## Background
A science museum wants a figure for its gallery on how bodies move: a life-size, tendon-driven skeletal humanoid robot that turns to visitors, gestures and looks about. Its bones, muscles and cords must stay in view. It doesn't walk. We are a small firm that builds exhibition robots to order, at most one of this kind a year.

Our shop has milling, turning, welding and an electronics bench. Regular suppliers do castings, extrusions, sheet metal, springs, printing in plastics and metals, woodwork, rubber, circuit boards and coatings.

## Goals
- Overall height of 1.6 to 2.0 m above the podium.
- Hold 0.5 kg in each hand with the arm straight out, forwards or sideways.
- Raise a hand from the side to shoulder height within 5 s.
- Look at visitors up to 90° to either side.
- Lift either thigh 45° forward with the knee bent, as if to step.
- Sell at about €150,000, with no tooling for a single order to pay off.

## Constraints
- The podium has a steel floor with four M10 threads on a 90 mm circle. Boards 18 mm thick lie on it and must hide the fixing. Walls and ceiling carry nothing.
- Robot and stand together: 45 kg at most, for two technicians.
- A 200 N push, 1.3 m above the boards, must leave no permanent bend.
- A cabinet supplies 24 V at 1 kW for motors and 5 V at 8 A for logic, by cable from under the podium. Its stop button cuts only the 24 V. The limbs may then sink, but the trunk may tip by 30° at most, and the robot must still know its pose.
- The museum's ten-inch tablet (260 x 170 x 10 mm, USB-C) runs the show and must face visitors.
- Indoors, up to 30 °C; ten-minute shows every hour, six hours a day.

The designer's answer:

**What the body has to hold**

I start with a mass budget: head and neck 2 kg, chest 8, pelvis, spine and legs 17.2, each upper arm 1.5, each forearm with hand 0.9. That makes 32 kg, and I allow 6 kg for the stand.

An arm held straight out loads its shoulder with 9.81 x (1.5 x 0.14 + 0.9 x 0.43 + 0.5 x 0.6) = 8.8 N m. The elbow carries 2.8 N m of that. The trunk above the spine weighs about 15 kg, centred 0.3 m up. Leaning 25° it needs 19 N m, and with both arms out about 36 N m.

**Holding it up while the legs move**

The figure could stand on its own feet. But with its weight only 50 mm off balance, the ankles would need 32 x 9.81 x 0.05 = 16 N m, and a lifted leg would leave one foot to do it. I carry the pelvis on a pole behind the legs instead, and let the soles hang 8 mm clear of the boards.

The pole stands 250 mm behind the hips. The weight bends it with 79 N m, or about 115 N m when trunk and arms reach forward. The 200 N push adds 261 N m. A 30 mm steel tube with a 5 mm wall has a section modulus of 2,127 mm³, so it sees 177 MPa against S235's 235. Its 12 mm flange and countersunk bolts lie under the boards. At the top, a welded sleeve and a 10 mm seat plate carry the pelvis. Two dog-point screws enter holes in the pole, so the robot can't turn on it. The supply cable comes up inside.

**Muscles**

Air muscles look right, but a cord on a 50 mm lever takes up 79 mm over 90°. A muscle that shortens by a quarter would be 315 mm long, and the upper arm is 285 mm. I use gearmotors that wind cord on spindles.

There are 77: eight of 32 mm, 52 of 22 mm and 17 of 16 mm. They weigh 8 x 0.52 + 52 x 0.233 + 17 x 0.06 = 17.3 kg. One size throughout would be simpler to buy, but 77 of the largest weigh 40 kg. Nine light axes in neck, head, forearms and wrists have one motor with a closed loop of cord instead of an opposed pair, which saves nine motors.

The 22 mm unit gives 2 N m. Its cord winds at 5.75 mm radius, so it pulls 348 N at 38 mm/s. An overhung spindle would put all of that on a gearhead rated for 150 N. I carry the spindle's tip in a bronze bush, which takes two thirds and leaves 116 N. Cords are braided polyethylene, 1.5 mm, or 0.6 mm on the small units. Where they leave a motor or bend in an eye they run on ceramic, because they would saw into nylon there. In the fingers, round the upper arm and at the ends of sleeves they still rub on nylon, and the wear is to be tested. The cords of wrists, fingers and neck roll run in Bowden sleeves, so that they don't pull on the joints on their way. Twenty-eight muscles have a hank of shock cord in series to soften knocks.

My estimates for the teams, within the current limits:
- shoulder: 14 N m forwards and 11.5 sideways, against 8.8
- elbow: about 6.7 N m, against 2.8
- spine: 45 N m of lean, against 36
- hip: 16.5 N m, against 13.4 for a thigh at 45° with the shank hanging
- wrist pitch: 100 N on a 10 mm drum, 1.0 N m, against about 0.5

**A spine that settles when the power goes**

Brakes on every muscle would cost mass and money. I let the limbs sink and have the spine catch the trunk without its motors. One ball joint with 25° of lean would squeeze the edge of a 68 mm rubber disc by 14 mm, more than the disc's 10 mm thickness. Five levels at 5° each squeeze it by 3 mm. So each level has an 18 mm steel ball inside its own disc, and a rope 55 mm behind the balls comes taut at the end of the lean.

**Bones, head and hands**

The bones carry motor cups, cord eyes, forks and board posts in every direction, in 35 shapes. Cast or moulded bones would need a pattern or tool for each, which one robot a year can't repay. Milled aluminium would have 2.7 times the density and many set-ups. I have them sintered in PA12, with 0.3 mm of play at moving faces. Eyes and stems are sized for 27 MPa, 0.6 of the material's strength. Outside the fingers, which have smooth pins, the bones' hinges turn on steel shoulder screws in heat-set inserts. The thigh shafts are aluminium tube, 16 x 2 mm, bonded and pinned. Hips and shoulders turn on 30 mm stainless balls.

For the gaze I choose one large eye, 95 mm over its housing, rather than two. It reads from across a room, and three servos move it with its camera instead of six. Neck, head and eye turn 45°, 30° and 35°.

The thirty finger bones are three shapes that serve all digits and both hands. One motor closes four fingers with 27 N each, another closes the thumb, and shock cords open them. The tablet sits in a cradle on the chest.

**Wires, building and repair**

Forty-one driver boards sit near their muscles. Eight buses leave a power board in the belly, each fused at 15 A. Wires cross the joints in open loops, and a saddle under the pelvis takes the pull of the supply leads. The boards' logic draws on the 5 V, so encoder counts survive a stop.

Each bone gets its liners, inserts, motors and boards on the bench. The tip bushes are potted only once their gearmotors are screwed fast, which lines them up. Then the flange is bolted down, the seat keyed to the pole and the pelvis fitted. The spine goes up level by level, followed by arms, neck and head, and legs. The cords are threaded and tensioned last. To change a gearmotor, its cord is untied and two face screws come out. The 13 mm spindle then leaves through the 13.3 mm pilot hole, though some units must wait for a neighbour to move.

**Check against the brief**

- Height: met, about 1.78 m to the leads over the top board, against 1.6 to 2.0.
- View: met, no skin covers it; tablet, back shell and circuit boards hide only parts of it.
- Mass: met on budget at 38 kg of 45; to be weighed.
- Payload: to be tested. The shoulder has a margin of 1.3 sideways, but cord levers change over the range.
- Raising a hand: to be tested. A lever of about 80 mm gives 27°/s, or 3.3 s for 90°.
- Gaze: met, 110° each way against 90°.
- Thigh lift: the hip's range is 60°; holding 45° is to be tested. A straight leg at that angle needs 17 N m, which the hip lacks.
- Fixing: met, four M10 on 90 mm in a 12 mm flange under the 18 mm boards.
- Push: the pole and the seat plate meet it, each at 177 of 235 MPa (the plate with 188 N m on 1,064 mm³). The nylon pelvis and the spine are to be tested. At the lowest ball the push adds 200 x 0.326 = 65 N m, or 1,185 N in the rope if it bore that alone, so its eyes must be sized for this too.
- Supply: the voltages are met. The motors' rated currents add up to 71 A against 42 A, so the controller must never load all teams at once; to be tested. Servos, tablet and other 5 V devices take 25 W, or 5 A of the 8; whether boards and encoders keep within the rest is to be measured.
- Stop: missed. The spine's range is 25° forward and 20° sideways, but both at once make 32°, over the limit. The rope ends only the forward lean; sideways the discs must hold alone, above all if an arm is out when the power goes. Before release the spine needs such ropes in front and at both sides as well, short enough to keep the trunk within 30° in every direction, also with an arm out. Their lengths, eyes and ways have to be worked out. At full reach the pole's bend tips the trunk forward by about 1° more. So if the forward lean keeps its 25°, the sideways lean must end at 14°, which makes 29.5° in all. With both arms out, a rope 55 mm from the balls would alone pull 36 / 0.055 = 655 N. The present rope's eyes are sized for 300 N, so the discs' share must be measured first, and the eyes of all the ropes sized for the rest. Where the front rope would run, the leads of head and tablet hang now, and need another way. The model doesn't have these added ropes. The eye's three servos run on the 5 V, so the button doesn't stop the eye; its board must end their pulses when the 24 V goes.
- Pose after a stop: to be tested. No cord-driven joint has its own sensor, so cord stretch shows up as error. Joints where it is too large need one.
- Tablet: met, the cradle holds its 260 x 170 x 10 mm upright, facing forward.
- Duty at 30 °C: to be tested. The hip flexor's driver runs hottest, and nylon creeps under lasting pull.
- Price: not costed; parts and hours must be priced before an offer. Sintering without tools, the nine saved motors, the absence of brakes and the shared finger bones serve it.

Two more points are open. At rest the pole's bend lowers the toes by about 4 mm. At full reach they may touch the boards, so the pole must be lengthened until they hang clear. And a knee has its full range only with the hip flexed, since otherwise the heel meets the pole; the controller must limit it by the hip's angle.

design.py (build123d, millimetres) builds the pieces and their assembly, and ends with product, the parts list, where each made piece names the folder of its shop programs. Its other words: bodies: what moves as one, the first standing still; joins: how the copies of a body hold; joints: a tree, each at 0 in the pose drawn; couples: gears, screws, belts and cables; cables: drawn only; order: each copy with the way it comes from, and how far; show: about six seconds of the product at work; stands: false if it is held, hung or bolted down; mounted: what a wall, door or bench holds; yearly: how many are made in a year; spec: the ratings, loads, sizes and flows of such a product; drives: what moves each axis; tools: tool points with their payload. Part 1 of 5:

FILE: design.py
"""A life-size, tendon-driven skeletal humanoid on a pole: sintered nylon bones, moved by gearmotors that wind cord."""

import math
from bisect import bisect
from collections import namedtuple
from functools import cache
from itertools import accumulate

from build123d import *
from build123d.topology.shape_core import SkipClean


X, Y, Z = (1, 0, 0), (0, 1, 0), (0, 0, 1)
UP, DOWN, FRONT, BACK, OUT, IN = Z, (0, 0, -1), (0, -1, 0), Y, X, (-1, 0, 0)
LEFT, RIGHT = 1, -1  # limbs are given for the robot's left (+x), and mirrored
SIDES = {LEFT: "left", RIGHT: "right"}
PLAY = 0.3  # between a sintered face and what moves on it

# Links
PODIUM, FLOOR_GAP = 18, 8  # the podium's boards, which cover the pole's flange; the soles hang clear of them, also when the stand sags
HIP_HEIGHT, HIP_X = 940 + PODIUM + FLOOR_GAP, 112
CHEST_HEIGHT, SPINE_Y = 80, 40  # the chest's origin and the spine, from the middle of the hips
THIGH, SHIN, TALUS, SOLE = 462, 391, 30, 58
FEMUR_X, TOE_OUT, SHIN_LEAN = 35, 30, 3.5
UPPER_ARM, FOREARM, CARPAL, PALM = 285, 240, 15, 72
PHALANX = {"proximal": 45, "middle": 28, "distal": 22}
SHOULDER = (126, 74, -21)  # from the collarbone's pivot
EYE = (0, -98, 56)  # from the skull's pivot

# Stand
POLE_D, POLE_WALL, POLE_Y, POLE_HEIGHT = 30, 5, 250, 885 + PODIUM + FLOOR_GAP
FLANGE_D, FLANGE_THICK, FLANGE_PCD, FLANGE_HOLE, FLANGE_SINK = 130, 12, 90, 11, 21  # four countersunk M10 bolts hold it down under the boards
POLE_FOOT = 5  # the pole stands in its flange with its whole wall, and has a fillet weld above and below
SLEEVE_D, SLEEVE_BORE, SLEEVE_LENGTH, SLEEVE_SCREWS = 44, 30.3, 90, (15, 45)
DOG_SCREW, DOG_POINT, DOG_HOLE = (8, 12), (5.5, 4), 5.6  # ISO 4028: the points key the seat to holes in the pole, and the shoulders take up its play
SEAT_WIDTH, SEAT_THICK, SEAT_FRONT, SEAT_WAIST, SEAT_NOSE, SEAT_HOLE = 76, 10, 20, 158, 30, 20.5
INLET_D, INLET_HEIGHT, INLET_FLANGE, INLET_THICK, INLET_PCD = 23, 22, 28, 3, 32  # M23 power connector, on the seat over the pole's mouth
PLUG_D, PLUG_FROM, PLUG_ELBOW, PLUG_REACH, PLUG_WAY = 27, 12, 44, 48, (1, -1, 0)
CLAMP_AT, CLAMP, CLAMP_GAP, CLAMP_SCREWS = (0, -27, -50), (14, 38, 8), 1, [(0, -13.5), (0, 13.5)]  # a saddle under the pelvis takes the pull of the supply's leads
CLAMP_GROOVES = {"motor supply": (-3, 8), "logic supply": (5, 4)}  # place and width: each is half a millimetre tighter than its lead
SEAT_BOLTS = [(x, y) for x in (-22, 22) for y in (112, 142)]
PELVIS_FLOOR, FLOOR_THICK = POLE_HEIGHT + SEAT_THICK - HIP_HEIGHT, 15

# Ball joints of hips and shoulders
BALL_D, NECK_D, NECK_FILLET, COLLAR_D, STEM_D = 30, 9, 1, 16, 11.9
COLLAR_AT, STEM_FROM, STEM_TO, CROSS_AT, CROSS_SEAT = 28, 31, 50, 41, 11  # along the stud, from the ball's centre; the cross screw's seat, from the stud's axis
SOCKET_R, CAP_THICK, CAP_SCREW_R = 27, 7, 21.5
FEMUR_NECK, HIP_MOUTH = (0.75, 0, -0.66), (0.75, -0.25, -0.61)
SHOULDER_MID, SHOULDER_OPEN = (45, 50), (96, 67)  # middle of the range, and the mouth's half angles: forward, sideways
SHOULDER_SCREWS, SHOULDER_SEAT = [(-12, 18), (12, 18)], 8
TUBE_D, TUBE_WALL, SHAFT_LENGTH, SHAFT_TOP = 16, 2, 310, -62
SPRING_PIN_D, SPRING_PIN_L, SPRING_PIN_WALL, SPRING_PIN_CHAMFER, SPRING_PIN_SLOT = 4, 30, 0.8, 0.75, 0.48  # ISO 8752, as fitted: it is 4.4 across until it is driven through bone and metal
SHAFT_PINS = (14, 257)  # a thigh's two spring pins, from the foot of its shaft

# Lumbar spine: five captive balls, each inside a rubber disc. The discs share a bend among the levels, and hold the trunk up without power
VERTEBRAE, SPINE_FOOT, SPINE_PITCH = 4, 26, 30
SPINE_BALL, SPINE_STEM, SPINE_PIN_AT, SPINE_PIN_TURN, SPINE_HUB = 18, 19.5, 14.5, -22, 18
SPINE_CAP, SPINE_CAP_THICK, SPINE_SCREW_R = 38, 5, 14
DISC_D, DISC_BORE, DISC_THICK, DISC_SEAT, DISC_PEG, DISC_PEG_R = 68, 42, 10, -3, 7, 27.5

PIT_D, PUBIS_PITS, FIN_HOLE = 3, [(15, -71, -23), (16, -69.5, -33), (31, -68, -27)], (-58, 9, -166)  # small holes between the ribs of the pubis, and in the upper arm's fin

# The chest's deck: one half of it, from the spine through the middles of the cages to the board rail. It carries their pull
DECK, DECK_AT, DECK_THICK = [(4, 72), (56, 62), (82, 42), (86, 10), (84, -22), (102, -43), (92, -58), (66, -58), (41, -44), (30, -16), (30, 18), (4, 50)], 249, 20

# Gearmotors with encoders, and their spindles
Unit = namedtuple("Unit", "gear can encoder pilot pcd screw screw_length plate spindle gearing torque rpm amps radial grams")
Spindle = namedtuple("Spindle", "shaft flat flange barrel journal start hub end rim tip grub cord knot_hole knot knot_depth bush bush_length")
UNITS = {16: Unit(24, 26, 6, 9, 13, 1.6, 5, 2.5, "small", 190, 0.57, 50, 0.3, 70, 60),
         22: Unit(36, 44, 8, 13, 18, 2, 6, 3, "large", 128, 2.0, 64, 1.0, 150, 233),
         32: Unit(42, 58, 8, 19, 26, 3, 8, 3, "large", 111, 4.0, 55, 1.7, 250, 520)}
SPINDLES = {"small": Spindle(4, 1.5, 9, 7, 4, 3, 8, 14, 15, 20, 2.5, 0.6, 1.6, 3.5, 3, 6, 4), "large": Spindle(6, 2.5, 13, 10, 5, 3.5, 10, 19, 20.5, 26, 3, 1.5, 1.8, 4.5, 5, 7, 5)}
BOND_GAP = 0.03  # a spindle is bonded on its shaft with retaining compound, and its set screw bears on the flat
JOURNAL_GAP, BUSH_GAP, BUSH_LEAD_IN = 0.03, 0.5, 0.3  # the spindle's tip runs greased in a solid, reamed bronze bush, which takes two thirds of the pull
POTTING_HOLE, POTTING_GROOVE = 1.5, (0.7, 2)  # the bush goes in dry; then epoxy paste is pressed into a groove round its middle until it shows at the far hole, and beds it in line with the gearhead
CUP_WALL, CUP_DEPTH, FACE_THREAD = 3.1, 7, {16: 3.5, 22: 4, 32: 6}
ARCH_RISE, ARCH_LEG, ARCH_BOSS = 4, {16: 4.2, 22: 5, 32: 6.5}, {16: 4.8, 22: 6, 32: 7}
CORD_EFFICIENCY, SLEEVE_EFFICIENCY, OVERLOAD, SERVO_TORQUE, SERVO_SPEED = 0.9, 0.8, 1.2, 0.2, 250
EYELET_D, EYELET_LENGTH, EYELET_BORE, EYELET_FLANGE, EYELET_RIM = 4, 6.5, 2, 6.5, 2  # its bell mouth stands proud, so that the cord bends on ceramic only
SLEEVE_TUBE_D, STOP_FLOOR, STOP_MOUTH, STOP_FROM, STOP_FAN = 2.2, 1.2, 5.2, 8, 0.19  # a Bowden sleeve, and its socket at each end
Liner = namedtuple("Liner", "bore d length flange rim bend grams")  # a running cord touches only ceramic in its eyes, and bends there on this radius
LINERS = {"small": Liner(2, 5.5, 6, 7, 0.8, 5, 0.4), "large": Liner(2.5, 8, 9, 10, 1, 7, 1.3)}
KNOT_HOLES, KNOT_WIDTH = {0.6: 1, 1.5: 1.8, 2: 2.3}, 4  # the hole in which a cord ends; the doubled stopper knot on the flat behind it is so many cords across
# Each closed loop of cord is tensioned by a hollow screw with a lock nut, which has 5 of travel in its insert
ADJUSTER_D, ADJUSTER_LENGTH, ADJUSTER_BORE, ADJUSTER_HEAD, ADJUSTER_FLOOR, ADJUSTER_IN, ADJUSTER_BOSS, LOCK_NUT = 3, 10, 1.3, (5.5, 5), 11.5, 5, 8, (5.5, 1.5)
PULLEY_D, PULLEY_BORE, PULLEY_WIDTH, PULLEY_GROOVE, PULLEY_PIN, PULLEY_ROOM = 18, 6.2, 5.2, 1.8, (6, 12), 6
STRAND_D, ELASTIC_TURNS, ELASTIC_LENGTH, ELASTIC_TIP, BECKET_D = 6, 3, 28, 30, 3.5  # a hank of shock cord between two rope beckets

# Pivots: shoulder screws, with thread locker, that seat on headed heat-set inserts. Shoulder: thread, pitch, insert's length, head, head's height
PINS = {4: (3, 0.5, 5, 7, 3), 6: (5, 0.8, 8, 10, 4.5), 8: (6, 1, 10, 13, 5.5)}
INSERTS = {3: (0.5, 5, 4, 5.5, 0.6), 4: (0.7, 8, 5.6, 7.1, 0.8), 5: (0.8, 8, 6.4, 7.9, 1.1), 6: (1, 10, 8, 9.5, 1.3)}  # thread: pitch, length, hole, head, head's height
IRON_REACH = 70  # a straight way for the tip that melts an insert in
FINGER_WIDTH, FINGER_R, KNUCKLE_R, FINGER_TONGUE, TONGUE_R, GROOVE_R, GROOVE_WIDTH = 16, 7, 6.8, 5.4, 6.2, 3.3, 2.5
FINGER_SHOULDER, HORN_FROM = KNUCKLE_R + PLAY, 1  # from a pin to the square ends of both bones. The horns on a fork's back meet the next bone's end when the finger is straight
CHANNEL_AT, CHANNEL, CHANNEL_FLARE = 4.6, (3.4, 4.9, 1.8), 3.5  # the closing cord's channel: floor, roof and width, and the radius of the roof at its mouths
POCKET_AT, POCKET_D, POCKET_FLOOR = 14, 5, 2  # on each side of a hinge, a pocket in the bone's back takes the knot of that hinge's return
FINGER_PIN, FINGER_SEAT, PALM_CHANNEL = (3, 14, 5, 1), 6.6, 12  # ISO 2341, with its head; that head from the middle; a channel's start behind its knuckle
PAD, HEEL_PAD, TOE_PAD = (26, 40, 10), (0, 44, 10 - SOLE), (0, -30, -10)

# Electrics and head
BOARD, BOARD_THICK, BOARD_CORNER, BOARD_HOLES, POST_HEIGHT = (55, 40), 1.6, 2, (48, 33), 6
BUS_IN, BUS_OUT, MOTOR_SOCKETS, EYE_SOCKET = (-10, 13), (10, 13), ((-11, -16), (11, -16)), (23.5, 0)
BUS_SOCKET, SMALL_SOCKET = (9, 17), (5.5, 8)  # heights of the header and of its plug
POWER, POWER_HOLES, POWER_COLUMN, POWER_ROW, POWER_SIDE = (76, 58), (69, 51), 13.5, 19.5, (31.5, 9)  # the buses' sockets stand in two rows, the supply's and the interface's at the sides
BUS_FUSE, LOGIC_FUSE, INTERFACE_FUSE = 15, 2, 4  # A, in the 24 V and the 5 V of each bus, and in the 5 V of interface and tablet
MODULE_HEIGHT, LUG_HEIGHT = 10, 7
MOTOR_PINS, SERVO_PINS, PIN_PITCH = (3, 5, -2), (-2, -4), 2  # along their sockets: out, back, and the middle of an encoder's four; the servos' pulses follow from the middle on
TABLET, TABLET_AT, TABLET_CLIP_AT, DISPLAY, DISPLAY_GAP, USB_X = (170, 10, 260), (0, -116, 187), (0, -111, 324), (132, 228), 1.2, -32
# Screws on which cords are tied off while the robot is strung: place and way of the head
CLEATS = {"chest": ((0, -82, 383), FRONT), "pelvis": ((111, -77, 116), (0, -0.8, 0.6)), "girdle": ((29, -5, -2), (0.3, -1, 0)), "foot": ((-3, -42, 15), UP)}
WEBCAM, HOME_BUTTON = (-76, 5), (76, 9)  # on the tablet's bezel: place and diameter
USB = (8.3, 2.5, 6.6)  # USB Type-C plug: it carries the tablet's power and its data
HOUSING_D, EYEBALL_D, EYE_FACE, IRIS_D, PUPIL_D = 95, 82, 27, 42, 25
EYE_WALL, EYE_SPLIT, EYE_BOSS, EYE_LEADS, TRUNNION_D, TILT_TIP, SPLINE_D = 2.5, -13, 50.5, (-0.45, 0.8, 0.4), 8, 37, 4.8
EYE_DOTS, EYE_DOT_R, EYE_SEAM, EYE_LUGS = 12, 28, 7, (-40, 40)  # small holes round the iris; the seam round the housing, and the lugs on top of it
SPLINE_HOLE, SPLINE_DEPTH = 4.7, 3
SERVO, SERVO_AXIS, SERVO_EARS, SERVO_TOP, SERVO_TIP = (23, 12, 16), 6, 28, 7, 14  # case below the ears; output's place; ear holes' pitch
EAR_D, EAR_AT, EAR_STUD = 64, (58, -12, 64), 5  # a pod is screwed in by its own M3 stud

TAPPING_SCREWS = {"Board screw": (2.2, 6.5), "Cap screw": (2.9, 13)}
WASHERS = {4: (4.3, 9, 0.8), 8: (8.4, 16, 1.6)}
SERVO_NAME, TABLET_NAME = "metal-geared micro servo 5 V 3 W, 0.3 Nm stall", "10-inch tablet computer 5 V 10 W"
BRAID_D, CORD_BEND = 8, 2
RED_WIRE, BLACK_WIRE, WHITE_WIRE = "#b5342c plastic", "black rubber", "#e4dfd2 plastic"
Lead = namedtuple("Lead", "d cores")  # an open bundle, and the diameter and finish of each core in it
MOTOR_LEAD = Lead(3.3, [(1.3, RED_WIRE), (1.3, BLACK_WIRE), (1.8, BLACK_WIRE)])  # out, back, and the thin cable of the signals
THIN_LEAD = Lead(2.2, [(1, RED_WIRE), (1, BLACK_WIRE), (1, BLACK_WIRE)])
INTERFACE_LEAD = Lead(4.6, [(1.6, RED_WIRE), (1.6, BLACK_WIRE), (2.9, BLACK_WIRE)])
BUS, LEG_BUS = (Lead(6, [*[(1.8, BLACK_WIRE)] * 4, (2.9, finish)]) for finish in (BLACK_WIRE, WHITE_WIRE))
USB_LEAD, MOTOR_SUPPLY, LOGIC_SUPPLY = Lead(4, [(4, BLACK_WIRE)]), Lead(8.5, [(3.5, BLACK_WIRE)] * 4), Lead(4.5, [(1.8, BLACK_WIRE)] * 4)
IVORY, CORD, SHOCK_CORD = "#ece0bd plastic", "#c4524a plastic", "#b81c1c plastic"

# The skeleton. Link: parent, origin in the parent, fixed turns there, its axes with (left, right) angles in the pose drawn, and their meeting point if that isn't its origin
Link = namedtuple("Link", "parent at fixed pose pivot", defaults=((), (), (0, 0, 0)))
LUMBAR, SPINE_BEND = [f"lumbar {k + 1}" for k in range(VERTEBRAE)], [(Y, 0.9, 0.9)]
SPINE_TOP = SPINE_FOOT + VERTEBRAE * SPINE_PITCH - CHEST_HEIGHT
TRUNK = {
    "pelvis": Link(None, (0, 0, HIP_HEIGHT)),
    LUMBAR[0]: Link("pelvis", (0, SPINE_Y, SPINE_FOOT), (), SPINE_BEND),
    **{link: Link(lower, (0, 0, SPINE_PITCH), (), SPINE_BEND) for lower, link in zip(LUMBAR, LUMBAR[1:])},
    "chest": Link(LUMBAR[-1], (0, -SPINE_Y, SPINE_PITCH - SPINE_TOP), (), SPINE_BEND, (0, SPINE_Y, SPINE_TOP)),
    "low neck": Link("chest", (0, 20, 412), (), [(X, 0, 0)]),
    "mid neck": Link("low neck", (0, 0, 62), (), [(Y, -0.5, -0.5)]),
    "high neck": Link("mid neck", (0, 0, 38), (), [(Y, -0.5, -0.5)]),
    "atlas": Link("high neck", (0, 0, 46), (), [(Z, 0, 0)]),
    "head yoke": Link("atlas", (0, 0, 29), (), [(X, 0, 0)]),
    "skull": Link("head yoke", (0, 0, 26), (), [(Z, -2, -2)]),
    "eye housing": Link("skull", EYE, (), [(Z, -11, -11)]),
    "eyeball": Link("eye housing", (0, 0, 0), (), [(X, 15, 15)]),
    "camera": Link("eyeball", (0, 0, 0), (), [(Y, 0, 0)]),
}
LIMBS = {
    "collar link": Link("chest", (18, -64, 368), (), [(Y, -1, -1)]),
    "girdle": Link("collar link", (26, 0, 0), (), [(Z, 0, 0)]),
    "upper arm": Link("girdle", SHOULDER, (), [(X, -45, -39), (Y, -26, -27), (Z, -37, 17)]),
    "ulna": Link("upper arm", (0, 0, -UPPER_ARM), (), [(X, -63, -76)]),
    "radius": Link("ulna", (0, 0, -FOREARM), (), [(Z, 40, -64)]),
    "carpal": Link("radius", (0, 0, 0), [(Z, -70)], [(Y, -48, -13)]),
    "palm": Link("carpal", (0, 0, -CARPAL), (), [(X, -5, 15)]),
    "thigh head": Link("pelvis", (HIP_X, 0, 0), (), [(Z, -2, 9)]),
    "thigh": Link("thigh head", (FEMUR_X, 0, -THIGH), [(Z, TOE_OUT)]),
    "shin": Link("thigh", (0, 0, 0), [(Y, SHIN_LEAN)], [(X, 4.5, 4.5)]),
    "talus": Link("shin", (0, 0, -SHIN), (), [(X, -4.5, -4.5)]),
    "foot": Link("talus", (0, 0, -TALUS), (), [(Y, -SHIN_LEAN, -SHIN_LEAN)]),
    "inner toe": Link("foot", (-17, -106, -38), (), [(X, 0, 0)]),
    "outer toe": Link("foot", (54, -86, -38), (), [(X, 0, 0)]),
}
# Digit: root in the palm, fixed turns there, (left, right) curl of each of its three hinges
KNUCKLE_PITCH, KNUCKLE_SLANT, KNUCKLE_PIN = 18, 5, FINGER_PIN[0]  # the four fingers turn on one pin
KNUCKLE_PIN_LENGTH = 3 * KNUCKLE_PITCH + FINGER_WIDTH
DIGITS = {"thumb": ((-21, -28, -15), [(Z, 27), (Y, 82), (Z, 180)], (20, 13))}
for k, digit in enumerate(("index", "middle", "ring", "little")):
    root = Rot(KNUCKLE_SLANT, 0, 0) * Pos(0, (k - 1.5) * KNUCKLE_PITCH, 0)
    DIGITS[digit] = (tuple(root.position - (0, 0, PALM)), [(X, KNUCKLE_SLANT)], (32, 65))
for digit, (root, fixed, curl) in DIGITS.items():
    bend = [(Y, *curl)]
    LIMBS[f"{digit} proximal"] = Link("palm", root, fixed, bend)
    LIMBS[f"{digit} middle"] = Link(f"{digit} proximal", (0, 0, -PHALANX["proximal"]), (), bend)
    LIMBS[f"{digit} distal"] = Link(f"{digit} middle", (0, 0, -PHALANX["middle"]), (), bend)
LINKS = TRUNK | LIMBS

# The hinged axes, by the link that they move: name, and range from the straight limb. The ball joints' ranges: sideways, forward, and about the limb
AXES = {"low neck": ("neck pitch", -35, 35), "mid neck": ("neck roll", -15, 15), "high neck": ("upper neck roll", -15, 15), "atlas": ("neck yaw", -45, 45), "head yoke": ("head pitch", -25, 25),
        "skull": ("head yaw", -30, 30), "eye housing": ("eye pan", -35, 35), "eyeball": ("eye tilt", -30, 30), "camera": ("eye roll", -10, 10),
        "collar link": ("girdle lift", -25, 0), "girdle": ("girdle forward", -15, 15), "ulna": ("elbow", -130, 0), "radius": ("forearm", -70, 70), "carpal": ("wrist pitch", -50, 50), "palm": ("wrist yaw", -20, 20),
        "shin": ("knee", 0, 100), "talus": ("ankle pitch", -25, 25), "foot": ("ankle roll", -15, 15), "inner toe": ("toes", -30, 30), "outer toe": ("outer toe", -30, 30)}
AXES |= {f"{digit} {name}": (f"{digit} {name}", 0, 85) for digit in DIGITS for name in PHALANX}
BALLS = {"upper arm": ("shoulder", (-100, 0), (-120, 30), (-45, 45)), "thigh head": ("hip", (-20, 20), (-60, 15), (-20, 20))}
BALLS |= {link: ("spine" if link == "chest" else link, (-4, 4), (-5, 5), (-5, 5)) for link in (*LUMBAR, "chest")}  # together 20, 25 and 25 each way

# Pinned hinges, by the link that they move: the link with the fork, side of the pin's head, its shoulder (d, length), the tongue's width, the radius
Hinge = namedtuple("Hinge", "fork head d length tongue r")
HINGES = {
    "mid neck": Hinge("low neck", BACK, 6, 50, 32, 8), "high neck": Hinge("mid neck", FRONT, 6, 50, 32, 8), "head yoke": Hinge("head yoke", OUT, 6, 30, 18, 9),
    "collar link": Hinge("chest", FRONT, 6, 30, 18, 11), "girdle": Hinge("girdle", UP, 8, 25, 14, 12), "ulna": Hinge("upper arm", OUT, 6, 40, 24, 18),
    "carpal": Hinge("radius", BACK, 4, 30, 20, 8), "palm": Hinge("palm", OUT, 4, 16, 9, 7),
    "shin": Hinge("thigh", OUT, 8, 60, 22, 20), "talus": Hinge("shin", OUT, 8, 40, 26, 16), "foot": Hinge("foot", BACK, 6, 30, 18, 11),
    "inner toe": Hinge("foot", IN, 4, 16, 9, 9), "outer toe": Hinge("foot", OUT, 4, 16, 9, 9),
}
# Swivels, in single shear: the link with the insert, the seat there, side of the head, the link that turns on the shoulder, shoulder (d, length), hub's radius
Swivel = namedtuple("Swivel", "base seat head rider d length r")
SWIVELS = [Swivel("low neck", (40, 0, 0), OUT, "chest", 6, 12, 11), Swivel("low neck", (-40, 0, 0), IN, "chest", 6, 12, 11),
           Swivel("atlas", (0, 0, 0), DOWN, "high neck", 6, 12, 15), Swivel("head yoke", (0, 0, 26), UP, "skull", 6, 12, 13), Swivel("radius", (0, 0, 30), UP, "ulna", 6, 12, 8)]
# Grooved drums for double windings, by their muscle: link, middle, axis, radius. At the front both ends of the cord go into the drum, and on by this way and this far to their adjuster
Drum = namedtuple("Drum", "link at axis r way reach")
DRUMS = {"neck turner": Drum("high neck", (0, 0, 41), UP, 24, DOWN, 12), "head nodder": Drum("head yoke", (-22.5, 0, 0), IN, 17, IN, 5),
         "head turner": Drum("head yoke", (0, 0, 21), DOWN, 15, (0.55, -0.35, -0.76), 9), "pronator": Drum("radius", (0, 0, 24), DOWN, 13, (0, -0.6, -0.8), 9)}
WRIST_DRUM, WRIST_DRUM_AT = 10, 8.2  # on the carpal: radius, and place along its pin
KNEE_ROOM = 60  # across the condyles
RADIUS_PEG, PEG_D = 42, 8  # the radius's head, below the elbow

# The bones' outer shapes, limb by limb. An oval limb leads with an axis, and its rows are x, y, z and two half widths, the first along that axis.
# A round limb leads with its radius, or with ROUND if each row has its own. "pair" is mirrored about x = 0, "span" runs on through it.
ROUND = None
LOFTS = {
    "pelvis": [
        ("one", ROUND, (0, 84, -40, 17.5), (0, 70, -14, 19), (0, 48, 10, 22)),  # sacrum
        ("span", Z, (0, -62, -26, 19, 10), (36, -58, -28, 16, 9), (66, -44, -32, 9, 8), (84, -20, -18, 8, 8), (94, -4, 8, 10, 10)),  # pubis
        ("pair", 3, (6, -65.5, -13), (8, -70.6, -26), (10, -66, -39)), ("pair", 3, (19, -64.5, -14), (23, -69.2, -27), (27, -64, -39)), ("pair", 3, (33, -62, -16), (39, -65, -28), (44, -59, -39)),  # its ribs
        ("one", 8.5, (0, -58, -28), (0, -20, -35), (0, 34, -36)),  # keel
        ("pair", 10.5, (4, 64, 2), (45, 62, 13), (78, 43, 22), (99, 10, 18)),  # ilium
        ("pair", Y, (98, 2, 12, 20, 10), (100, 2, 55, 36, 6), (102, 0, 95, 56, 5), (104, -4, 126, 42, 4.5)),  # wing
        ("pair", ROUND, (98, -18, 6, 10), (103, -48, 40, 11), (112, -66, 72, 14), (115, -68, 100, 14), (110, -62, 118, 9)),  # front pillar
        ("pair", 7, (109, -60, 116), (106, -36, 130), (103, 10, 130), (98, 62, 112), (92, 92, 84), (86, 94, 50), (74, 74, 26), (46, 63, 13)),  # crest
        ("span", 5.8, (0, -104, -6), (42, -99, 1), (78, -86, 22), (104, -62, 56)),  # belly arch
        ("one", 6.2, (0, -61, -24), (0, -67, 20), (0, -65, 60), (0, -64, 92)),  # board rack
        ("pair", X, (112, -66, 56, 12, 8), (124, -66, 76, 22, 9), (126, -66, 98, 22, 9), (116, -60, 118, 11, 8)),  # front spine of the hip
        ("pair", X, (80, -36, -22, 9, 6), (92, -50, 6, 19, 6), (102, -58, 36, 19, 6), (110, -62, 62, 13, 6)),  # web
        ("pair", ROUND, (101, -14, 57, 8.5), (130, -14, 63, 7.6), (146, -14, 76, 6.6), (151, -14, 92, 6)),  # prong for the abductor's eye
    ],
    LUMBAR[0]: [
        ("pair", 5.2, (20, 6, 17), (36, 11, 17), (48, 14, 18)),  # side arms
        ("one", 5.6, (0, 20, 17), (0, 34, 17), (0, 47, 16)),  # spinous process
    ],
    "chest": [
        ("one", ROUND, (0, 40, 84, 23), (0, 40, 128, 19.5), (0, 41, 170, 21), (0, 60, 240, 16.5), (0, 64, 310, 15.5), (0, 46, 366, 15.5)),  # spine
        ("pair", ROUND, (6, 48, 164, 13), (52, 82, 156, 10), (102, 56, 144, 7.5), (108, -10, 122, 6.5), (86, -62, 100, 6.5), (62, -100, 84, 6.5)),  # low rib
        ("pair", ROUND, (6, 62, 236, 8), (54, 88, 232, 9), (100, 66, 224, 9), (110, 4, 214, 8), (92, -56, 204, 6), (60, -96, 196, 6), (5, -101, 194, 6)),  # middle rib
        ("pair", 7.5, (5, 62, 262), (40, 44, 260), (62, 14, 258), (58, -28, 258), (40, -38, 260), (14, -52, 262), (4, -92, 262)),  # motor ring
        ("pair", 7.8, (6, 58, 338), (52, 56, 330), (92, 26, 316), (100, -30, 314), (80, -66, 323)),  # top rib
        ("pair", Z, (94, -52, 317, 11, 8.5), (68, -77, 328, 16, 7.5), (10, -82, 336, 15, 7)),
        ("one", 6.6, (0, -102, 120), (0, -101, 220), (0, -90, 300)), ("one", X, (0, -95, 280, 13, 8.5), (0, -80, 335, 20, 8), (0, -77, 372, 24, 7), (0, -76, 384, 16, 6)),  # breastbone
        ("span", 9, (0, -45, 363), (20, -43, 363), (31, -22, 366), (44, 14, 369), (30, 40, 363), (6, 48, 357)),  # collar
        ("one", X, (0, -79, 346, 10, 19), (0, -62, 351, 10, 20), (0, -46, 356, 10, 14)),
        ("pair", X, (44, 16, 366, 12, 15), (50, 20, 392, 10, 19), (51, 20, 418, 9, 15), (48, 20, 444, 6, 8)),  # neck buttress
        ("span", 6.2, (0, -34, 394), (26, -28, 393), (47, 0, 386)),  # throat bar
        ("pair", ROUND, (86, -62, 92, 5.5), (91, -57, 200, 5.5), (89, -45, 258, 9), (94, -44, 313, 9)),  # board rail, which props the top rib on the deck
        ("one", X, (0, 64, 167, 33, 6), (0, 86, 215, 62, 3.5), (0, 94, 270, 72, 3.5), (0, 86, 320, 60, 3.5), (0, 62, 356, 34, 4)),  # back shell
        ("pair", 5, (2, -104, 128), (44, -104, 90), (63, -107, 66), (70, -113, 53)),  # tablet cradle
        ("pair", Y, (60, -116, 54, 10, 5), (80, -116, 55, 11, 5.5), (87, -116, 66, 11, 5.5), (87, -116, 100, 9, 4)),  # its corners
        ("pair", ROUND, (62, -82, 320, 8), (74, -97, 315, 8), (88, -103, 300, 6.5)),
    ],
    "low neck": [
        ("pair", X, (31, 0, -8, 8, 10), (30, -5, 26, 8.5, 15), (34, -3, 60, 10, 12)),
        ("pair", ROUND, (32, 0, 58, 9.5), (43, 0, 57, 9), (52, 0, 56, 5.5)),
        ("span", 8, (0, -24, 61), (20, -21, 60), (36, -5, 58)), ("span", 8, (0, 24, 61), (20, 21, 60), (36, 5, 58)),
        ("span", Z, (0, -28, 32, 7, 5), (20, -23, 31, 7, 5), (33, -8, 28, 6, 5)),
        ("one", X, (0, -27, -8, 17, 4), (0, -28, 12, 20, 4), (0, -27.5, 34, 22, 3.6)), ("one", 2.6, (0, -30.4, -3), (0, -31.5, 13), (0, -31.2, 28)),  # throat plate, and its rib
        ("span", 5.5, (0, 28, 30), (20, 22, 30), (33, 4, 28)), ("one", ROUND, (0, 26, 30, 5), (0, 42, 27, 4.8), (0, 54, 22, 4.3)),
    ],
    "mid neck": [
        ("pair", Y, (2, 0, 1, 10, 6), (17, -2, 9, 11, 6), (26, -3, 22, 11, 6), (29, -2, 38, 10, 7)),
        ("span", 7, (0, -23, 38), (17, -20, 38), (31, -6, 37), (34, 2, 36)), ("span", 6.7, (0, 23, 38), (17, 20, 38), (32, 6, 37)),
    ],
    "high neck": [
        ("pair", Y, (2, 0, 1, 10, 6), (14, -1, 8, 10, 5.5), (21, -3, 20, 11, 5.5), (23, -2, 35, 10, 6.5)),
        ("span", 5.3, (0, -21, 32), (15, -17, 32), (26, -3, 31), (19, 12, 32), (10, 18, 33)),
    ],
    "atlas": [
        ("one", ROUND, (0, -13, 6, 5.7), (0, -17, 17, 5.3), (0, -8, 27, 5.2)), ("one", ROUND, (0, 13, 6, 5.7), (0, 17, 17, 5.3), (0, 8, 27, 5.2)),
        ("one", 5.3, (0, 14, 10), (8, 30, 9), (11, 42, -2), (11, 48, -19)),  # motor arms
        ("one", 5.3, (-1, 14, 9), (-7, 27, 8), (-11, 38, -4), (-11, 42, -19)),
    ],
    "head yoke": [("pair", X, (14, 0, 2, 4.2, 8), (13.5, 0, 12, 4, 9), (9, 0, 19, 4.5, 8))],
    "skull": [
        ("span", Z, (0, -112, -42, 14, 5.5), (19, -107, -37, 12, 5.5), (38, -92, -17, 7, 5.5), (56, -68, 4, 10, 7), (50, -32, 10, 7, 6), (10, -2, 7, 5.5, 7)),  # jaw
        ("one", X, (0, -108, -34, 9, 5), (0, -102, -14, 15, 9), (0, -98, 2, 18, 14)),  # eye bracket
        ("span", 5.8, (0, -107, 0), (22, -104, 5), (40, -94, 16), (54, -72, 12)),  # cheeks
        ("pair", 7, (22, -10, 8), (47, -12, 30), (54, -12, 64), (42, -12, 98), (2, -12, 112)),  # temple
        ("one", 6.2, (0, 9, 7), (0, 30, 18), (0, 38, 56), (0, 24, 96), (0, -16, 112)),  # crown
        ("pair", ROUND, (54, -60, 4, 7), (64, -40, 16, 6), (76, -30, 16, 3.5), (86, -28, 24, 2.5)),  # ear hook
        ("pair", ROUND, (45, -12, 92, 5), (58, -12, 100, 3.6), (72, -12, 104, 2.4)),  # spur over the ear
    ],
    "collar link": [("one", Y, (0, 0, 0, 8.4, 9.5), (13, 0, 0, 10.5, 9.5), (25, 0, 0, 10, 6.4))],
    "girdle": [
        ("one", Z, (6, 2, 0, 16, 10), (22, 7, 1, 15, 12), (48, 23, 16, 9.5, 14), (78, 46, 32, 10, 15), (106, 64, 32, 9, 13), (136, 76, 27, 6.5, 9)),  # collarbone
        ("one", ROUND, (22, 8, -6, 10), (11, 12, -23, 9), (1, 13, -40, 7)),  # the lifter's lever
        ("one", 7.6, (104, 63, 31), (98, 110, 22), (68, 164, 6), (20, 184, -12)),  # spine of the blade
        ("one", 9.5, (114, 88, -8), (102, 104, -4), (90, 130, -10), (66, 170, -36)),  # neck of the socket
        ("one", ROUND, (116, 91, -8, 11), (109, 87, 12, 11), (102, 68, 29, 11)),  # acromion
        ("one", (0.94, -0.34, 0), (54, 170, 0, 32, 3.5), (50, 175, -45, 42, 3.5), (40, 178, -105, 26, 3), (32, 178, -150, 9, 3)),  # blade
        ("one", 8, (68, 168, -36), (72, 171, -70), (76, 171, -104)),  # its thick edge
        ("one", 7.8, (78, 45, 30), (84, 36, 8), (86, 18, -8), (73, 2, -8), (55, 3, 0), (46, 19, 14)),  # coracoid
        ("one", ROUND, (72, 42, 30, 9.5), (85, 27, 39, 7.8), (99, 17, 42, 5.4)),  # horns that hold the front and the rear deltoid's cords clear of the socket over the arm's range
        ("one", ROUND, (104, 98, 4, 13), (119, 129, 0, 11), (140, 146, -23, 8.6), (157, 146, -44, 5.6)),
    ],
    "upper arm": [
        ("one", ROUND, (0, 0, -27, 13), (0, 0, -52, 13.5), (0, 0, -100, 10), (0, 0, -160, 13), (0, 0, -215, 11), (0, 0, -250, 12.5), (0, 0, -274, 12)),
        ("pair", X, (7, 0, -222, 7), (17, 1, -254, 9, 13), (20, 1, -280, 7.5, 19), (19, 0, -298, 6, 13)),  # ridges of the elbow
        ("one", Y, (-16, 4, -252, 9, 8), (-28, 10, -270, 11, 6), (-35, 17, -286, 8, 5), (-38, 24, -298, 4)),  # inner horn
        ("one", (1, 0, -0.4), (-6, 2, -166, 16, 6), (-34, 2, -158, 20, 4.2), (-54, 8, -164, 11, 3.5), (-68, 12, -174, 5, 3.5)),  # inner fin
        ("one", 8.6, (4, -6, -226), (14, -14, -204), (20, -14, -176), (17, -14, -143)),  # between the cages
    ],
    "ulna": [
        ("one", X, (0, 24, 12, 9, 8), (0, 16, -8, 11.2, 17), (0, 11, -32, 21, 20), (0, 16, -70, 7.5, 7.5)),
        ("one", 6.4, (-8, 11, -32), (-18, 4, -36), (-20, -4, -39)),  # for the biceps
        ("one", ROUND, (0, 15, -44, 9), (0, 14, -110, 8.5), (0, 12.5, -165, 7), (0, 11, -202, 5.8)),
        ("one", ROUND, (9, 18, -34, 5), (11.5, 38, -42, 4.4), (10, 50, -58, 3.5)),  # board bridges
        ("one", ROUND, (10, 16, -32, 5), (24, 24.5, -42, 4.4), (35, 25.5, -58, 3.5)),
    ],
    "radius": [
        ("one", X, (0, -4, 193, 9, 9), (0, -12, 170, 10, 8.5), (0, -11, 120, 8.5, 7.5), (0, -13, 70, 9.5, 6.5), (0, -15, 44, 10, 5.5), (0, -12.5, 29, 9.5, 6), (0, -8, 18, 8, 5)),
        ("one", (0.94, 0.34, 0), (0, 0, 22, 12, 10), (0, 0, 13, 16, 10.5), (0, 0, 6, 17, 8.5)),
    ],
    "carpal": [("one", Y, (0, 0, -1, 8, 6.5), (0, 0, -8, 6.5, 4.2), (0, 0, -13, 6, 4)),
               ("one", ROUND, (0, -21, -12.6, 2.6), (0, -11, -13, 3.9), (0, 11, -13, 3.9), (0, 21, -12.6, 2.6))],  # horns for the sleeves that swing the hand
    "palm": [("one", Y, (0, 0, -5, 14, 9), (-1, 0, -18, 25, 12), (0, 0, -38, 30, 8), (0, 0, -56, 31, 4.5)),
             *[("one", 5.5, (2, y * 0.5, -20), (3.5, y * 0.8, -42), (0.8, y, z + 16)) for (x, y, z), *_ in list(DIGITS.values())[1:]],
             ("one", ROUND, (0, -10, -22, 9.5), (-5, -18, -16, 8.6), (-11, -22, -14, 5.5))],  # ball of the thumb
    "thigh head": [
        ("one", ROUND, (36, 0, -14, 11.5), (37, 0, -38, 19), (35, 0, -72, 17), (35, 0, -108, 14.5), (35, 0, -130, 15)),
        ("one", ROUND, (42, 2, -62, 8), (55, 4, -36, 9.5), (53, 4, -20, 8), (46, 2, -2, 6.5)),  # trochanter
        ("one", 6.5, (30, -12, -78), (26, -20, -50), (24, -24, -32)),
    ],
    "thigh": [
        ("one", X, (0, 0, 2, 28, 17), (0, -1, 36, 29, 19), (0, -1, 74, 20, 16), (0, 0, 108, 15, 14), (0, 0, 146, 18, 16), (0, 0, 164, 14, 13)),
        ("pair", X, (24, -1, -17, 10, 15), (24, -2, 2, 13.5, 25), (22, -6, 30, 13, 19), (15, -6, 60, 9, 11), (8, -4, 92, 6, 8)),  # condyles
        ("one", 4.6, (9, 0, 140), (20, -3, 170), (20, -3, 220), (14, -1, 243)), ("one", ROUND, (0, 0, 241, 13), (0, 0, 245, 13.5), (0, 0, 249, 13)),  # board rail and its collar
        ("one", 6.5, (-8, 4, 106), (-24, 6, 148), (-27, 7, 172)), ("one", 5.5, (-26, 7, 168), (-6, 2, 158)),
        ("pair", 3.8, (13, -14, 150), (10, -12.5, 120), (4, -12.8, 88)),  # the V of ribs under the quadriceps
    ],
    "shin": [
        ("one", X, (0, 0, -12, 10.5, 12), (0, -2, -30, 20, 15), (0, -3, -50, 31, 18), (0, -2, -84, 25, 18), (0, 0, -130, 12, 11.5)),
        ("one", ROUND, (0, 0, -96, 14.5), (0, 0, -200, 14), (0, 0, -270, 15), (0, 0, -322, 15.5)), ("one", X, (0, 0, -286, 14, 13), (0, 0, -336, 22, 18.5), (0, 0, -382, 23, 14)),
        ("span", Z, (0, -9, -38, 11, 17), (24, -8, -37, 13, 17), (38, -6, -33, 10, 12), (46, -5, -30, 7, 7)),  # plateau
        ("pair", 8.5, (24, -12, -40), (17, -13, -66), (14, -9, -96)),
        ("one", X, (0, -14, -58, 9, 8), (0, -31, -32, 14, 7), (0, -38, 0, 18, 7), (0, -37, 24, 13, 6)),  # kneecap
        ("one", ROUND, (-8, 6, -90, 10), (-34, 16, -90, 9), (-52, 40, -86, 12), (-54, 64, -84, 14), (-34, 72, -86, 9)),  # calf bracket
        ("pair", X, (13, 2, -326, 7), (21, 2, -360, 8, 13), (22, 1, -388, 8, 19), (21, 0, -403, 5.5, 11)),  # ankle bones
    ],
    "talus": [("one", X, (0, 0, -5, 10.5, 10), (0, 0, -16, 10, 8.2), (0, 0, -27, 8.5, 7.6))],
    "foot": [
        ("one", X, (0, -18, -14, 19, 12), (0, 8, -23, 22, 13), (0, 36, -32, 18, 15), (0, 62, -37, 14, 12)),  # heel
        ("one", X, (0, -12, -8, 17, 10), (-3, -40, -2, 21, 18), (-10, -66, -10, 17, 16), (-15, -86, -23, 14, 12), (-17, -102, -35, 9.5, 8.5)),  # inner ray
        ("one", ROUND, (8, -18, -12, 10), (28, -40, -16, 7), (46, -62, -22, 8), (53, -74, -26, 12), (54, -84, -35, 8.5)),  # outer ray
        ("one", 7, (-12, -82, -24), (18, -78, -27), (48, -70, -26)),
        ("one", X, (0, 14, -2, 9, 4.2), (0, 15, -14, 12, 6), (0, 18, -24, 11, 8)),
    ],
    "inner toe": [("one", X, (0, -3, 0, 4.2, 7), (0, -16, -2, 9, 8), (0, -30, -5, 11, 7), (0, -44, -7, 9, 5))],
}
LOFTS["outer toe"] = LOFTS["inner toe"]
UNHANDED = {"talus": DOWN, "inner toe": FRONT, "outer toe": FRONT}  # these bones serve both sides, and their eyes all face this way

# Muscles: gearmotor's size, the link that carries it, middle of its face, way of its shaft, side of its eyelet, the axis that it works, its strands, and
# how far the middle of its red elastic is from the end eye. A strand lists (link, point): an eye of that bone, unless it says otherwise.
# A strand that begins at a stop comes there in a Bowden sleeve, from the way given, so that the joints in between don't pull on it
BARE, PULLEY, DRUM, KNUCKLE, SHAFT, STOP = "bare", "pulley", "drum", "knuckle", "shaft", "stop"
Muscle = namedtuple("Muscle", "size link at axis out works strands elastic", defaults=(None,))


def drum(name, *eyes):
    """A double winding: out to the drum, round it and back."""
    return [[*eyes, (DRUMS[name].link, DRUMS[name].at, DRUM)]]


def palm_entry(digit):
    """In a digit's root: where the sleeve of its closing cord enters the palm."""
    return (-CHANNEL_AT, 15, PALM_CHANNEL + 6) if digit == "thumb" else (-CHANNEL_AT - 8, 0, PALM_CHANNEL + 13)


def finger_cord(digit):
    """From its sleeve through the channels of one digit, to its knot in the last bone."""
    x, mouth = -CHANNEL_AT, FINGER_SHOULDER + 1
    outer, inner, last = ((seat(f"{digit} proximal") * Pos(point)).position for point in (palm_entry(digit), (x, 0, PALM_CHANNEL), (x, 0, mouth)))
    return [("palm", tuple(inner), STOP, tuple(outer - inner)), ("palm", tuple(last), BARE),
            *((f"{digit} {name}", (x, 0, z), BARE) for name, length in PHALANX.items() for z in (-mouth, 2 - POCKET_AT if name == "distal" else mouth - length))]


def finger_return(link):
    """From pocket to pocket over the back of one hinge, where it lies in the tongue's groove."""
    reach = (POCKET_AT - POCKET_D / 2 + 1, FINGER_SHOULDER)
    return [*((LINKS[link].parent, tuple((seat(link) * Pos(CHANNEL_AT, 0, z)).position), BARE) for z in reach), (link, (GROOVE_R + RETURN_D / 2, 0, 0), KNUCKLE),
            *((link, (CHANNEL_AT, 0, -z), BARE) for z in reach[::-1])]


def wrist_cord(side):
    """From its stop on the radius round the carpal's drum, so that the two cords together keep their length. It is knotted behind the tunnel under the drum."""
    stop, way = ((seat("carpal") * Pos(point)).position for point in ((-14 * side, WRIST_DRUM_AT, 13), (-0.4 * side, 0, 1)))
    return [("radius", tuple(stop), STOP, tuple(way)), ("carpal", (-0.8 * WRIST_DRUM * side, WRIST_DRUM_AT, -0.6 * WRIST_DRUM), KNUCKLE), ("carpal", (4 * side, WRIST_DRUM_AT, -WRIST_DRUM), BARE)]


def turn(axis, angle, side=LEFT):
    return Location((0, 0, 0), axis, angle if axis == X else side * angle)


def seat(link, side=LEFT):
    """Where a link sits in its parent, with its joint at zero."""
    place = Pos(sided(LINKS[link].at, side))
    for axis, angle in LINKS[link].fixed:
        place *= turn(axis, angle, side)
    return place


def sided(point, side):
    x, y, z = point
    return Vector(side * x, y, z)


PAIRED_MUSCLES = {
    "oblique": Muscle(32, "pelvis", (56, -20, 60), UP, (-1, -1, 0), "spine", [[("chest", (9, -85, 146))]], 60),
    "erector": Muscle(32, "pelvis", (56, 108, 52), UP, (0.5, -1, 0), "spine", [[("chest", (65, 93, 167))]], 90),
    "hip flexor": Muscle(32, "pelvis", (128, -66, 92), FRONT, (-0.4, 0, -1), "hip", [[("pelvis", (111, -72, 19), PULLEY), ("thigh head", (7, -2, -71))]]),
    "hip abductor": Muscle(22, "pelvis", (122, -4, 132), FRONT, OUT, "hip", [[("pelvis", (159, -21, 100)), ("thigh head", (64, 15, -14))]], 44),
    "hip rotator": Muscle(32, "pelvis", (128, 50, 46), FRONT, (1, 0, -1), "hip", [[("thigh head", (16, 23, -59))]], 33),
    "hip extensor": Muscle(22, "pelvis", (88, 70, -22), FRONT, DOWN, "hip", [[("thigh head", (57, 18, -76))]]),
    "hip adductor": Muscle(22, "pelvis", (60, 24, -24), DOWN, FRONT, "hip", [[("thigh", (-35, -8, 153))]], 205),
    "neck flexor": Muscle(22, "chest", (34, -64, 282), UP, (-0.5, 1, 0), "neck pitch", [[("chest", (14, -29, 360)), ("chest", (12, -48, 388)), ("low neck", (19, -37, 38))]]),
    "neck extensor": Muscle(22, "chest", (30, 18, 272), UP, BACK, "neck pitch", [[("chest", (24, 58, 372)), ("low neck", (11, 52, 24))]]),
    "girdle lifter": Muscle(22, "chest", (30, -16, 272), UP, OUT, "girdle lift", [[("chest", (93, -58, 340), PULLEY), ("girdle", (-1, 14, -53))]]),
    "protractor": Muscle(22, "chest", (66, -58, 270), UP, (1, -0.5, 0), "girdle forward", [[("chest", (114, -42, 321)), ("girdle", (92, 126, -28))]]),
    "retractor": Muscle(22, "chest", (56, 62, 270), UP, (0, -1, 0), "girdle forward", [[("chest", (64, 30, 376)), ("girdle", (38, 46, 20))]]),
    "pectoral": Muscle(22, "chest", (84, -22, 268), UP, OUT, "shoulder", [[("upper arm", (0, -14.5, -45), SHAFT), ("upper arm", (26, -19, -45))]]),
    "arm rotator": Muscle(22, "chest", (82, 42, 268), UP, (-0.3, -1, 0), "shoulder", [[("girdle", (18, 29, -4)), ("girdle", (99, 13, 7)), ("upper arm", (-14.5, 0, -47), SHAFT), ("upper arm", (-16, 22, -46))]]),
    "teres": Muscle(22, "chest", (86, 10, 268), UP, OUT, "shoulder", [[("chest", (118, 72, 212), PULLEY), ("upper arm", (-21, -4, -66))]], 35),  # the pulley stands so far back that the hank clears it in every pose
    "quadratus": Muscle(22, "chest", (66, -44, 132), FRONT, (1, 0, -1), "spine", [[("pelvis", (102, 47, 139))]]),
    "infraspinatus": Muscle(22, "girdle", (93, 168, -106), DOWN, (0.6, -0.8, 0), "shoulder", [[("upper arm", (26, 19, -45))]]),

    "side deltoid": Muscle(22, "upper arm", (27, 0, -148), DOWN, OUT, "shoulder", [[("girdle", (149, 63, 31))]], 40),
    "front deltoid": Muscle(22, "upper arm", (8, -26, -148), DOWN, (0.3, -1, 0), "shoulder", [[("girdle", (108, 14, 41))]], 38),
    "rear deltoid": Muscle(22, "upper arm", (8, 26, -148), DOWN, (0.6, 1, 0), "shoulder", [[("girdle", (166, 144, -51))]], 38),
    "biceps": Muscle(22, "girdle", (62, 42, -15), FRONT, (1, 0, -0.7), "elbow", [[("girdle", (90, 14, -26)), ("ulna", (-19, -13, -40))]], 88),
    "brachialis": Muscle(22, "upper arm", (-20, -17, -124), UP, (0.2, -1, 0), "elbow", [[("ulna", (18, -14, -40))]], 43),
    "triceps": Muscle(22, "upper arm", (-20, 20, -124), UP, (0.3, 1, 0), "elbow", [[("upper arm", (-6, 34, -200)), ("ulna", (0, 29, 23))]]),
    "pronator": Muscle(16, "ulna", (0, 38, -96), DOWN, BACK, "forearm", drum("pronator", ("ulna", (0, 27, -208)))),
    "wrist bender": Muscle(16, "ulna", (23, 36, -96), DOWN, (1, 1, 0), "wrist pitch", [wrist_cord(1), wrist_cord(-1)]),
    "wrist swinger": Muscle(16, "ulna", (-23, 36, -96), DOWN, (-1, 1, 0), "wrist yaw", [[("carpal", (0, 23 * k, -14.5), STOP, UP), ("palm", (5, 26 * k, -21))] for k in (-1, 1)]),
    "thumb flexor": Muscle(16, "ulna", (-23, 13, -96), DOWN, (-1, -1, 0), "thumb proximal", [finger_cord("thumb")]),
    "finger flexor": Muscle(16, "ulna", (23, 13, -96), DOWN, (1, -1, 0), "index proximal", [finger_cord(digit) for digit in list(DIGITS)[1:]]),
    "quadriceps": Muscle(22, "thigh", (0, -27, 148), DOWN, FRONT, "knee", [[("shin", (0, -38, 28))]], 39),
    "hamstring": Muscle(22, "thigh", (-8, 27, 165), UP, BACK, "knee", [[("shin", (0, 44, -40))]], 70),
    "tibialis": Muscle(22, "shin", (0, -30, -180), DOWN, (1, 0.07, 0), "ankle pitch", [[("shin", (0, -24, -322)), ("talus", (0, -30, 2))]]),
    "calf": Muscle(22, "shin", (-32, 50, -108), UP, (0.5, 1, 0), "ankle pitch", [[("talus", (0, 44, -9))]], 60),
    "soleus": Muscle(22, "shin", (-16, 26, -112), UP, (1, 0.6, 0), "ankle pitch", [[("talus", (0, 30, 2))]]),
    "inverter": Muscle(22, "shin", (-30, -4, -180), DOWN, BACK, "ankle roll", [[("shin", (-35, 14, -345)), ("foot", (-33, 10, -8))]]),
    "everter": Muscle(22, "shin", (29, 0, -180), DOWN, BACK, "ankle roll", [[("shin", (35, 14, -345)), ("foot", (33, 10, -8))]]),
    "toe flexor": Muscle(16, "foot", (20, -42, -37), FRONT, DOWN, "toes", [[("foot", (-17, -86, -48)), ("inner toe", (0, -3, -12.5))], [("foot", (54, -68, -46)), ("outer toe", (0, -3, -12.5))]]),
    "neck bender": Muscle(16, "skull", (42, -68, -28), (0.5, 0.1, 0.86), (0.86, 0, -0.5), "neck roll", [[("high neck", (37, -12, 22), STOP, (0, -0.15, 1)), ("mid neck", (39, -12, 38)), ("low neck", (46, -11, 56))]]),
}
SINGLE_MUSCLES = {
    "neck turner": Muscle(16, "atlas", (0, 54, -16), UP, FRONT, "neck yaw", drum("neck turner")),
    "head nodder": Muscle(16, "atlas", (-22.5, 54, -16), UP, FRONT, "head pitch", drum("head nodder")),
    "head turner": Muscle(16, "skull", (28, 20, 6), DOWN, (-0.8, -0.6, 0), "head yaw", drum("head turner")),
}
MUSCLES = PAIRED_MUSCLES | SINGLE_MUSCLES
ADJUSTED = {"wrist bender": 1, "wrist swinger": 0}  # the strand whose sleeve stands on the loop's adjuster
OPPOSED = (*DRUMS, *ADJUSTED)  # one spindle works these both ways
# Newtons at the cord's end at which a driver holds its motor's lasting current. They leave room for what the cord loses on ceramic, a tenth in each right angle
PULL_LIMITS = {"oblique": 280, "erector": 400, "quadratus": 250, "hip flexor": 460, "hip rotator": 320, "hip adductor": 200, "hamstring": 250, "hip abductor": 240, "infraspinatus": 280,
               "protractor": 190, "retractor": 200, "pectoral": 200, "arm rotator": 200, "teres": 160, "front deltoid": 220, "rear deltoid": 180, "biceps": 220, "brachialis": 200, "triceps": 200,
               "neck flexor": 60, "neck extensor": 60, "neck bender": 50, "tibialis": 200, "calf": 100, "soleus": 100, "inverter": 185, "everter": 185, "toe flexor": 120, "thumb flexor": 60,
               "hip extensor": 260, "pronator": 120, "wrist bender": 100, "wrist swinger": 60, "head nodder": 70, "head turner": 80}
# N m that a ball joint's whole team gives against the limb's weight, within those pulls and with its other two axes held
BALL_TORQUES = {"spine": {"lean": 45, "tilt": 30, "turn": 25}, "shoulder": {"lean": 14, "tilt": 11.5, "turn": 3.5}, "hip": {"lean": 16.5, "tilt": 11.5, "turn": 4.5}}
COLLARED = {"oblique": 6, "hip rotator": 7.5, "hip extensor": 6, "hip adductor": 5, "biceps": 5, "infraspinatus": 6.5, "hamstring": 5, "girdle lifter": 4.8, "tibialis": 4.6, "everter": 4.6}  # walls round the cages that hang on one stem
RETURN_D, RETURN_PULL, BONE_STRESS = 2, 11, 27  # an elastic return and its pull at full stretch; 0.6 of sintered nylon's strength, by which eyes, stems and the chest's ribs are sized
# The stouter stems, which their cords bend hardest somewhere in the range: the radius at the cage, and at the eye (by muscle and place in its strand)
CAGE_STEMS = {"oblique": 10, "hip rotator": 10, "hip extensor": 8.5, "hip adductor": 6.5, "biceps": 7}
EYE_STEMS = {**dict.fromkeys((("biceps", 0), ("pectoral", 1), ("infraspinatus", 0), ("spine rope", 0), ("spine rope", VERTEBRAE + 1)), 6),
             **dict.fromkeys((("arm rotator", 0), ("retractor", 0), ("quadriceps", 0)), 5.4),
             **dict.fromkeys((("arm rotator", 3), ("retractor", 1), ("brachialis", 0), ("hamstring", 0), ("hip rotator", 0)), 4.8),
             **dict.fromkeys((("calf", 0), ("soleus", 0), ("neck flexor", 2), ("toe flexor", 0)), 3.5)}
EYE_FACING = {("quadriceps", 0): (0, 1, -0.6)}  # this cord goes through the kneecap, and is knotted behind it
COLLAR_DEPTH, HUNG_PULLEYS = 10, ("teres", "girdle lifter")  # a hung pulley's fork reaches round its cord
MOULDED, MOULDED_DEPTH = ("side deltoid", "front deltoid", "rear deltoid"), 22  # their gearheads lie deep in the bone

# Elastic cords that open the digits and lift the toes. Each hinge has its own, tied 22 long between knots that sit 25 apart: it pulls 3 N on the straight finger and 11 N on the bent one.
# That grows faster than the closing cord's lever does, so a digit's three hinges share its bend. A toe's is tied 30 long
TOE_RETURN_ARM = 18
FINGER_RETURNS = [finger_return(f"{digit} {name}") for digit in DIGITS for name in PHALANX]
TOE_RETURNS = [[("foot", at), (toe, (0, -20, 10))] for toe, at in (("inner toe", (-15, -88, -6)), ("outer toe", (53, -72, -9)))]
# Ligaments, hitched round the ring of every eye. A pair of stretched shock cords centres each of the neck's roll hinges; a rope behind the spine comes taut at the end of each level's lean
Ligament = namedtuple("Ligament", "name d finish pull sides eyes")
LIGAMENTS = [Ligament("neck cord", 4, SHOCK_CORD, 40, SIDES, [("low neck", (26, -27, 64)), ("mid neck", (28, -24, 38)), ("high neck", (25, -19, 31))]),
             Ligament("spine rope", 3, IVORY, 300, (LEFT,), [("pelvis", (0, SPINE_Y + 55, SPINE_FOOT - 14)), *((link, (0, 55, 16)) for link in LUMBAR), ("chest", (0, SPINE_Y + 55, SPINE_TOP + 16))])]

# Driver boards: link, middle of the underside, way that the parts face, way of the long edge, the muscles that it serves
Board = namedtuple("Board", "link at face along serves holes", defaults=(BOARD_HOLES,))
FLANK, BLADE, SHIN_IN, SHIN_OUT = (0.85, -0.53, 0), (0.34, 0.94, 0), (-0.64, -0.77, 0), (0.87, -0.5, 0)
PAIRED_BOARDS = [
    Board("pelvis", (86, 12, 98), IN, BACK, ("oblique", "hip flexor")), Board("pelvis", (29, -77, 28), FRONT, OUT, ("hip adductor", "quadratus")),
    Board("pelvis", (92, 130, 42), BACK, UP, ("hip rotator", "hip extensor")), Board("pelvis", (84, 112, 104), BACK, OUT, ("erector", "hip abductor")),
    *[Board("chest", (102, -62, 118 + 44 * k), FLANK, (0.53, 0.85, 0), pair) for k, pair in enumerate([("retractor", "arm rotator"), ("neck extensor", "teres"), ("girdle lifter", "pectoral"), ("neck flexor", "protractor")])],
    Board("girdle", (52, 187, -30), BLADE, (0.94, -0.34, 0), ("front deltoid", "rear deltoid")), Board("girdle", (46, 189, -78), BLADE, (0.94, -0.34, 0), ("biceps", "side deltoid")),
    Board("girdle", (38, 190, -124), BLADE, (0.94, -0.34, 0), ("brachialis", "infraspinatus")),
    Board("upper arm", (21, 20, -224), (0.64, 0.77, 0), UP, ("triceps", "wrist swinger")),
    Board("ulna", (8, 57, -62), BACK, UP, ("pronator", "thumb flexor")), Board("ulna", (42, 26, -62), OUT, UP, ("wrist bender", "finger flexor")),
    Board("thigh", (29, -4, 200), (0.97, -0.24, 0), UP, ("quadriceps", "hamstring")),
    Board("shin", (-23, -28, -232), SHIN_IN, (0.77, -0.64, 0), ("calf", "inverter")), Board("shin", (-21, -26, -275), SHIN_IN, (0.77, -0.64, 0), ("soleus",)),
    Board("shin", (33, -14, -232), SHIN_OUT, (0.5, 0.87, 0), ("tibialis", "everter")), Board("shin", (31, -13, -275), SHIN_OUT, (0.5, 0.87, 0), ("toe flexor",)),
    Board("skull", (23, 48, 68), BACK, UP, ("neck bender", "neck turner")),
]
MODULES = {"Power board": Board("pelvis", (-21, -77, 80), FRONT, OUT, (), POWER_HOLES), "CAN interface": Board("pelvis", (39, -77, 80), FRONT, UP, ())}
# Each bus leaves the power board and runs from board to board, named here by their first muscles
BUSES = [("hip adductor", "oblique", "erector", "hip rotator"), ("retractor", "neck extensor", "girdle lifter", "neck flexor", "neck bender", "head nodder"),
         ("brachialis", "biceps", "front deltoid", "triceps", "wrist bender", "pronator"), ("quadriceps", "tibialis", "toe flexor", "soleus", "calf")]
SINGLE_BOARDS = [Board("skull", (0, 27, 116), (0, 1, 1), OUT, ("head nodder", "head turner"))]

# Most gearmotors slide into their cages straight from behind. These go in first, from the side: their moves out of the bone, in their own frames
WAYS_OUT = {"brachialis": [(60, -60, 0)], "triceps": [(0, 80, 0)], "biceps": [(-60, -60, 0)], "pronator": [(3, -12, 0), (0, 0, -100)], "hamstring": [(80, 0, 0)],
            "inverter": [(-20, -77, 0)], "tibialis": [(0, 80, 0)], "everter": [(0, 80, 0)], "soleus": [(80, 0, 0)], "toe flexor": [(0, 80, 0)], "protractor": [(-16, -22, 0), (0, 0, -160)],
            "neck extensor": [(-9, -9, -40), (0, 0, -120)], "head turner": [(-80, -30, 0)]}
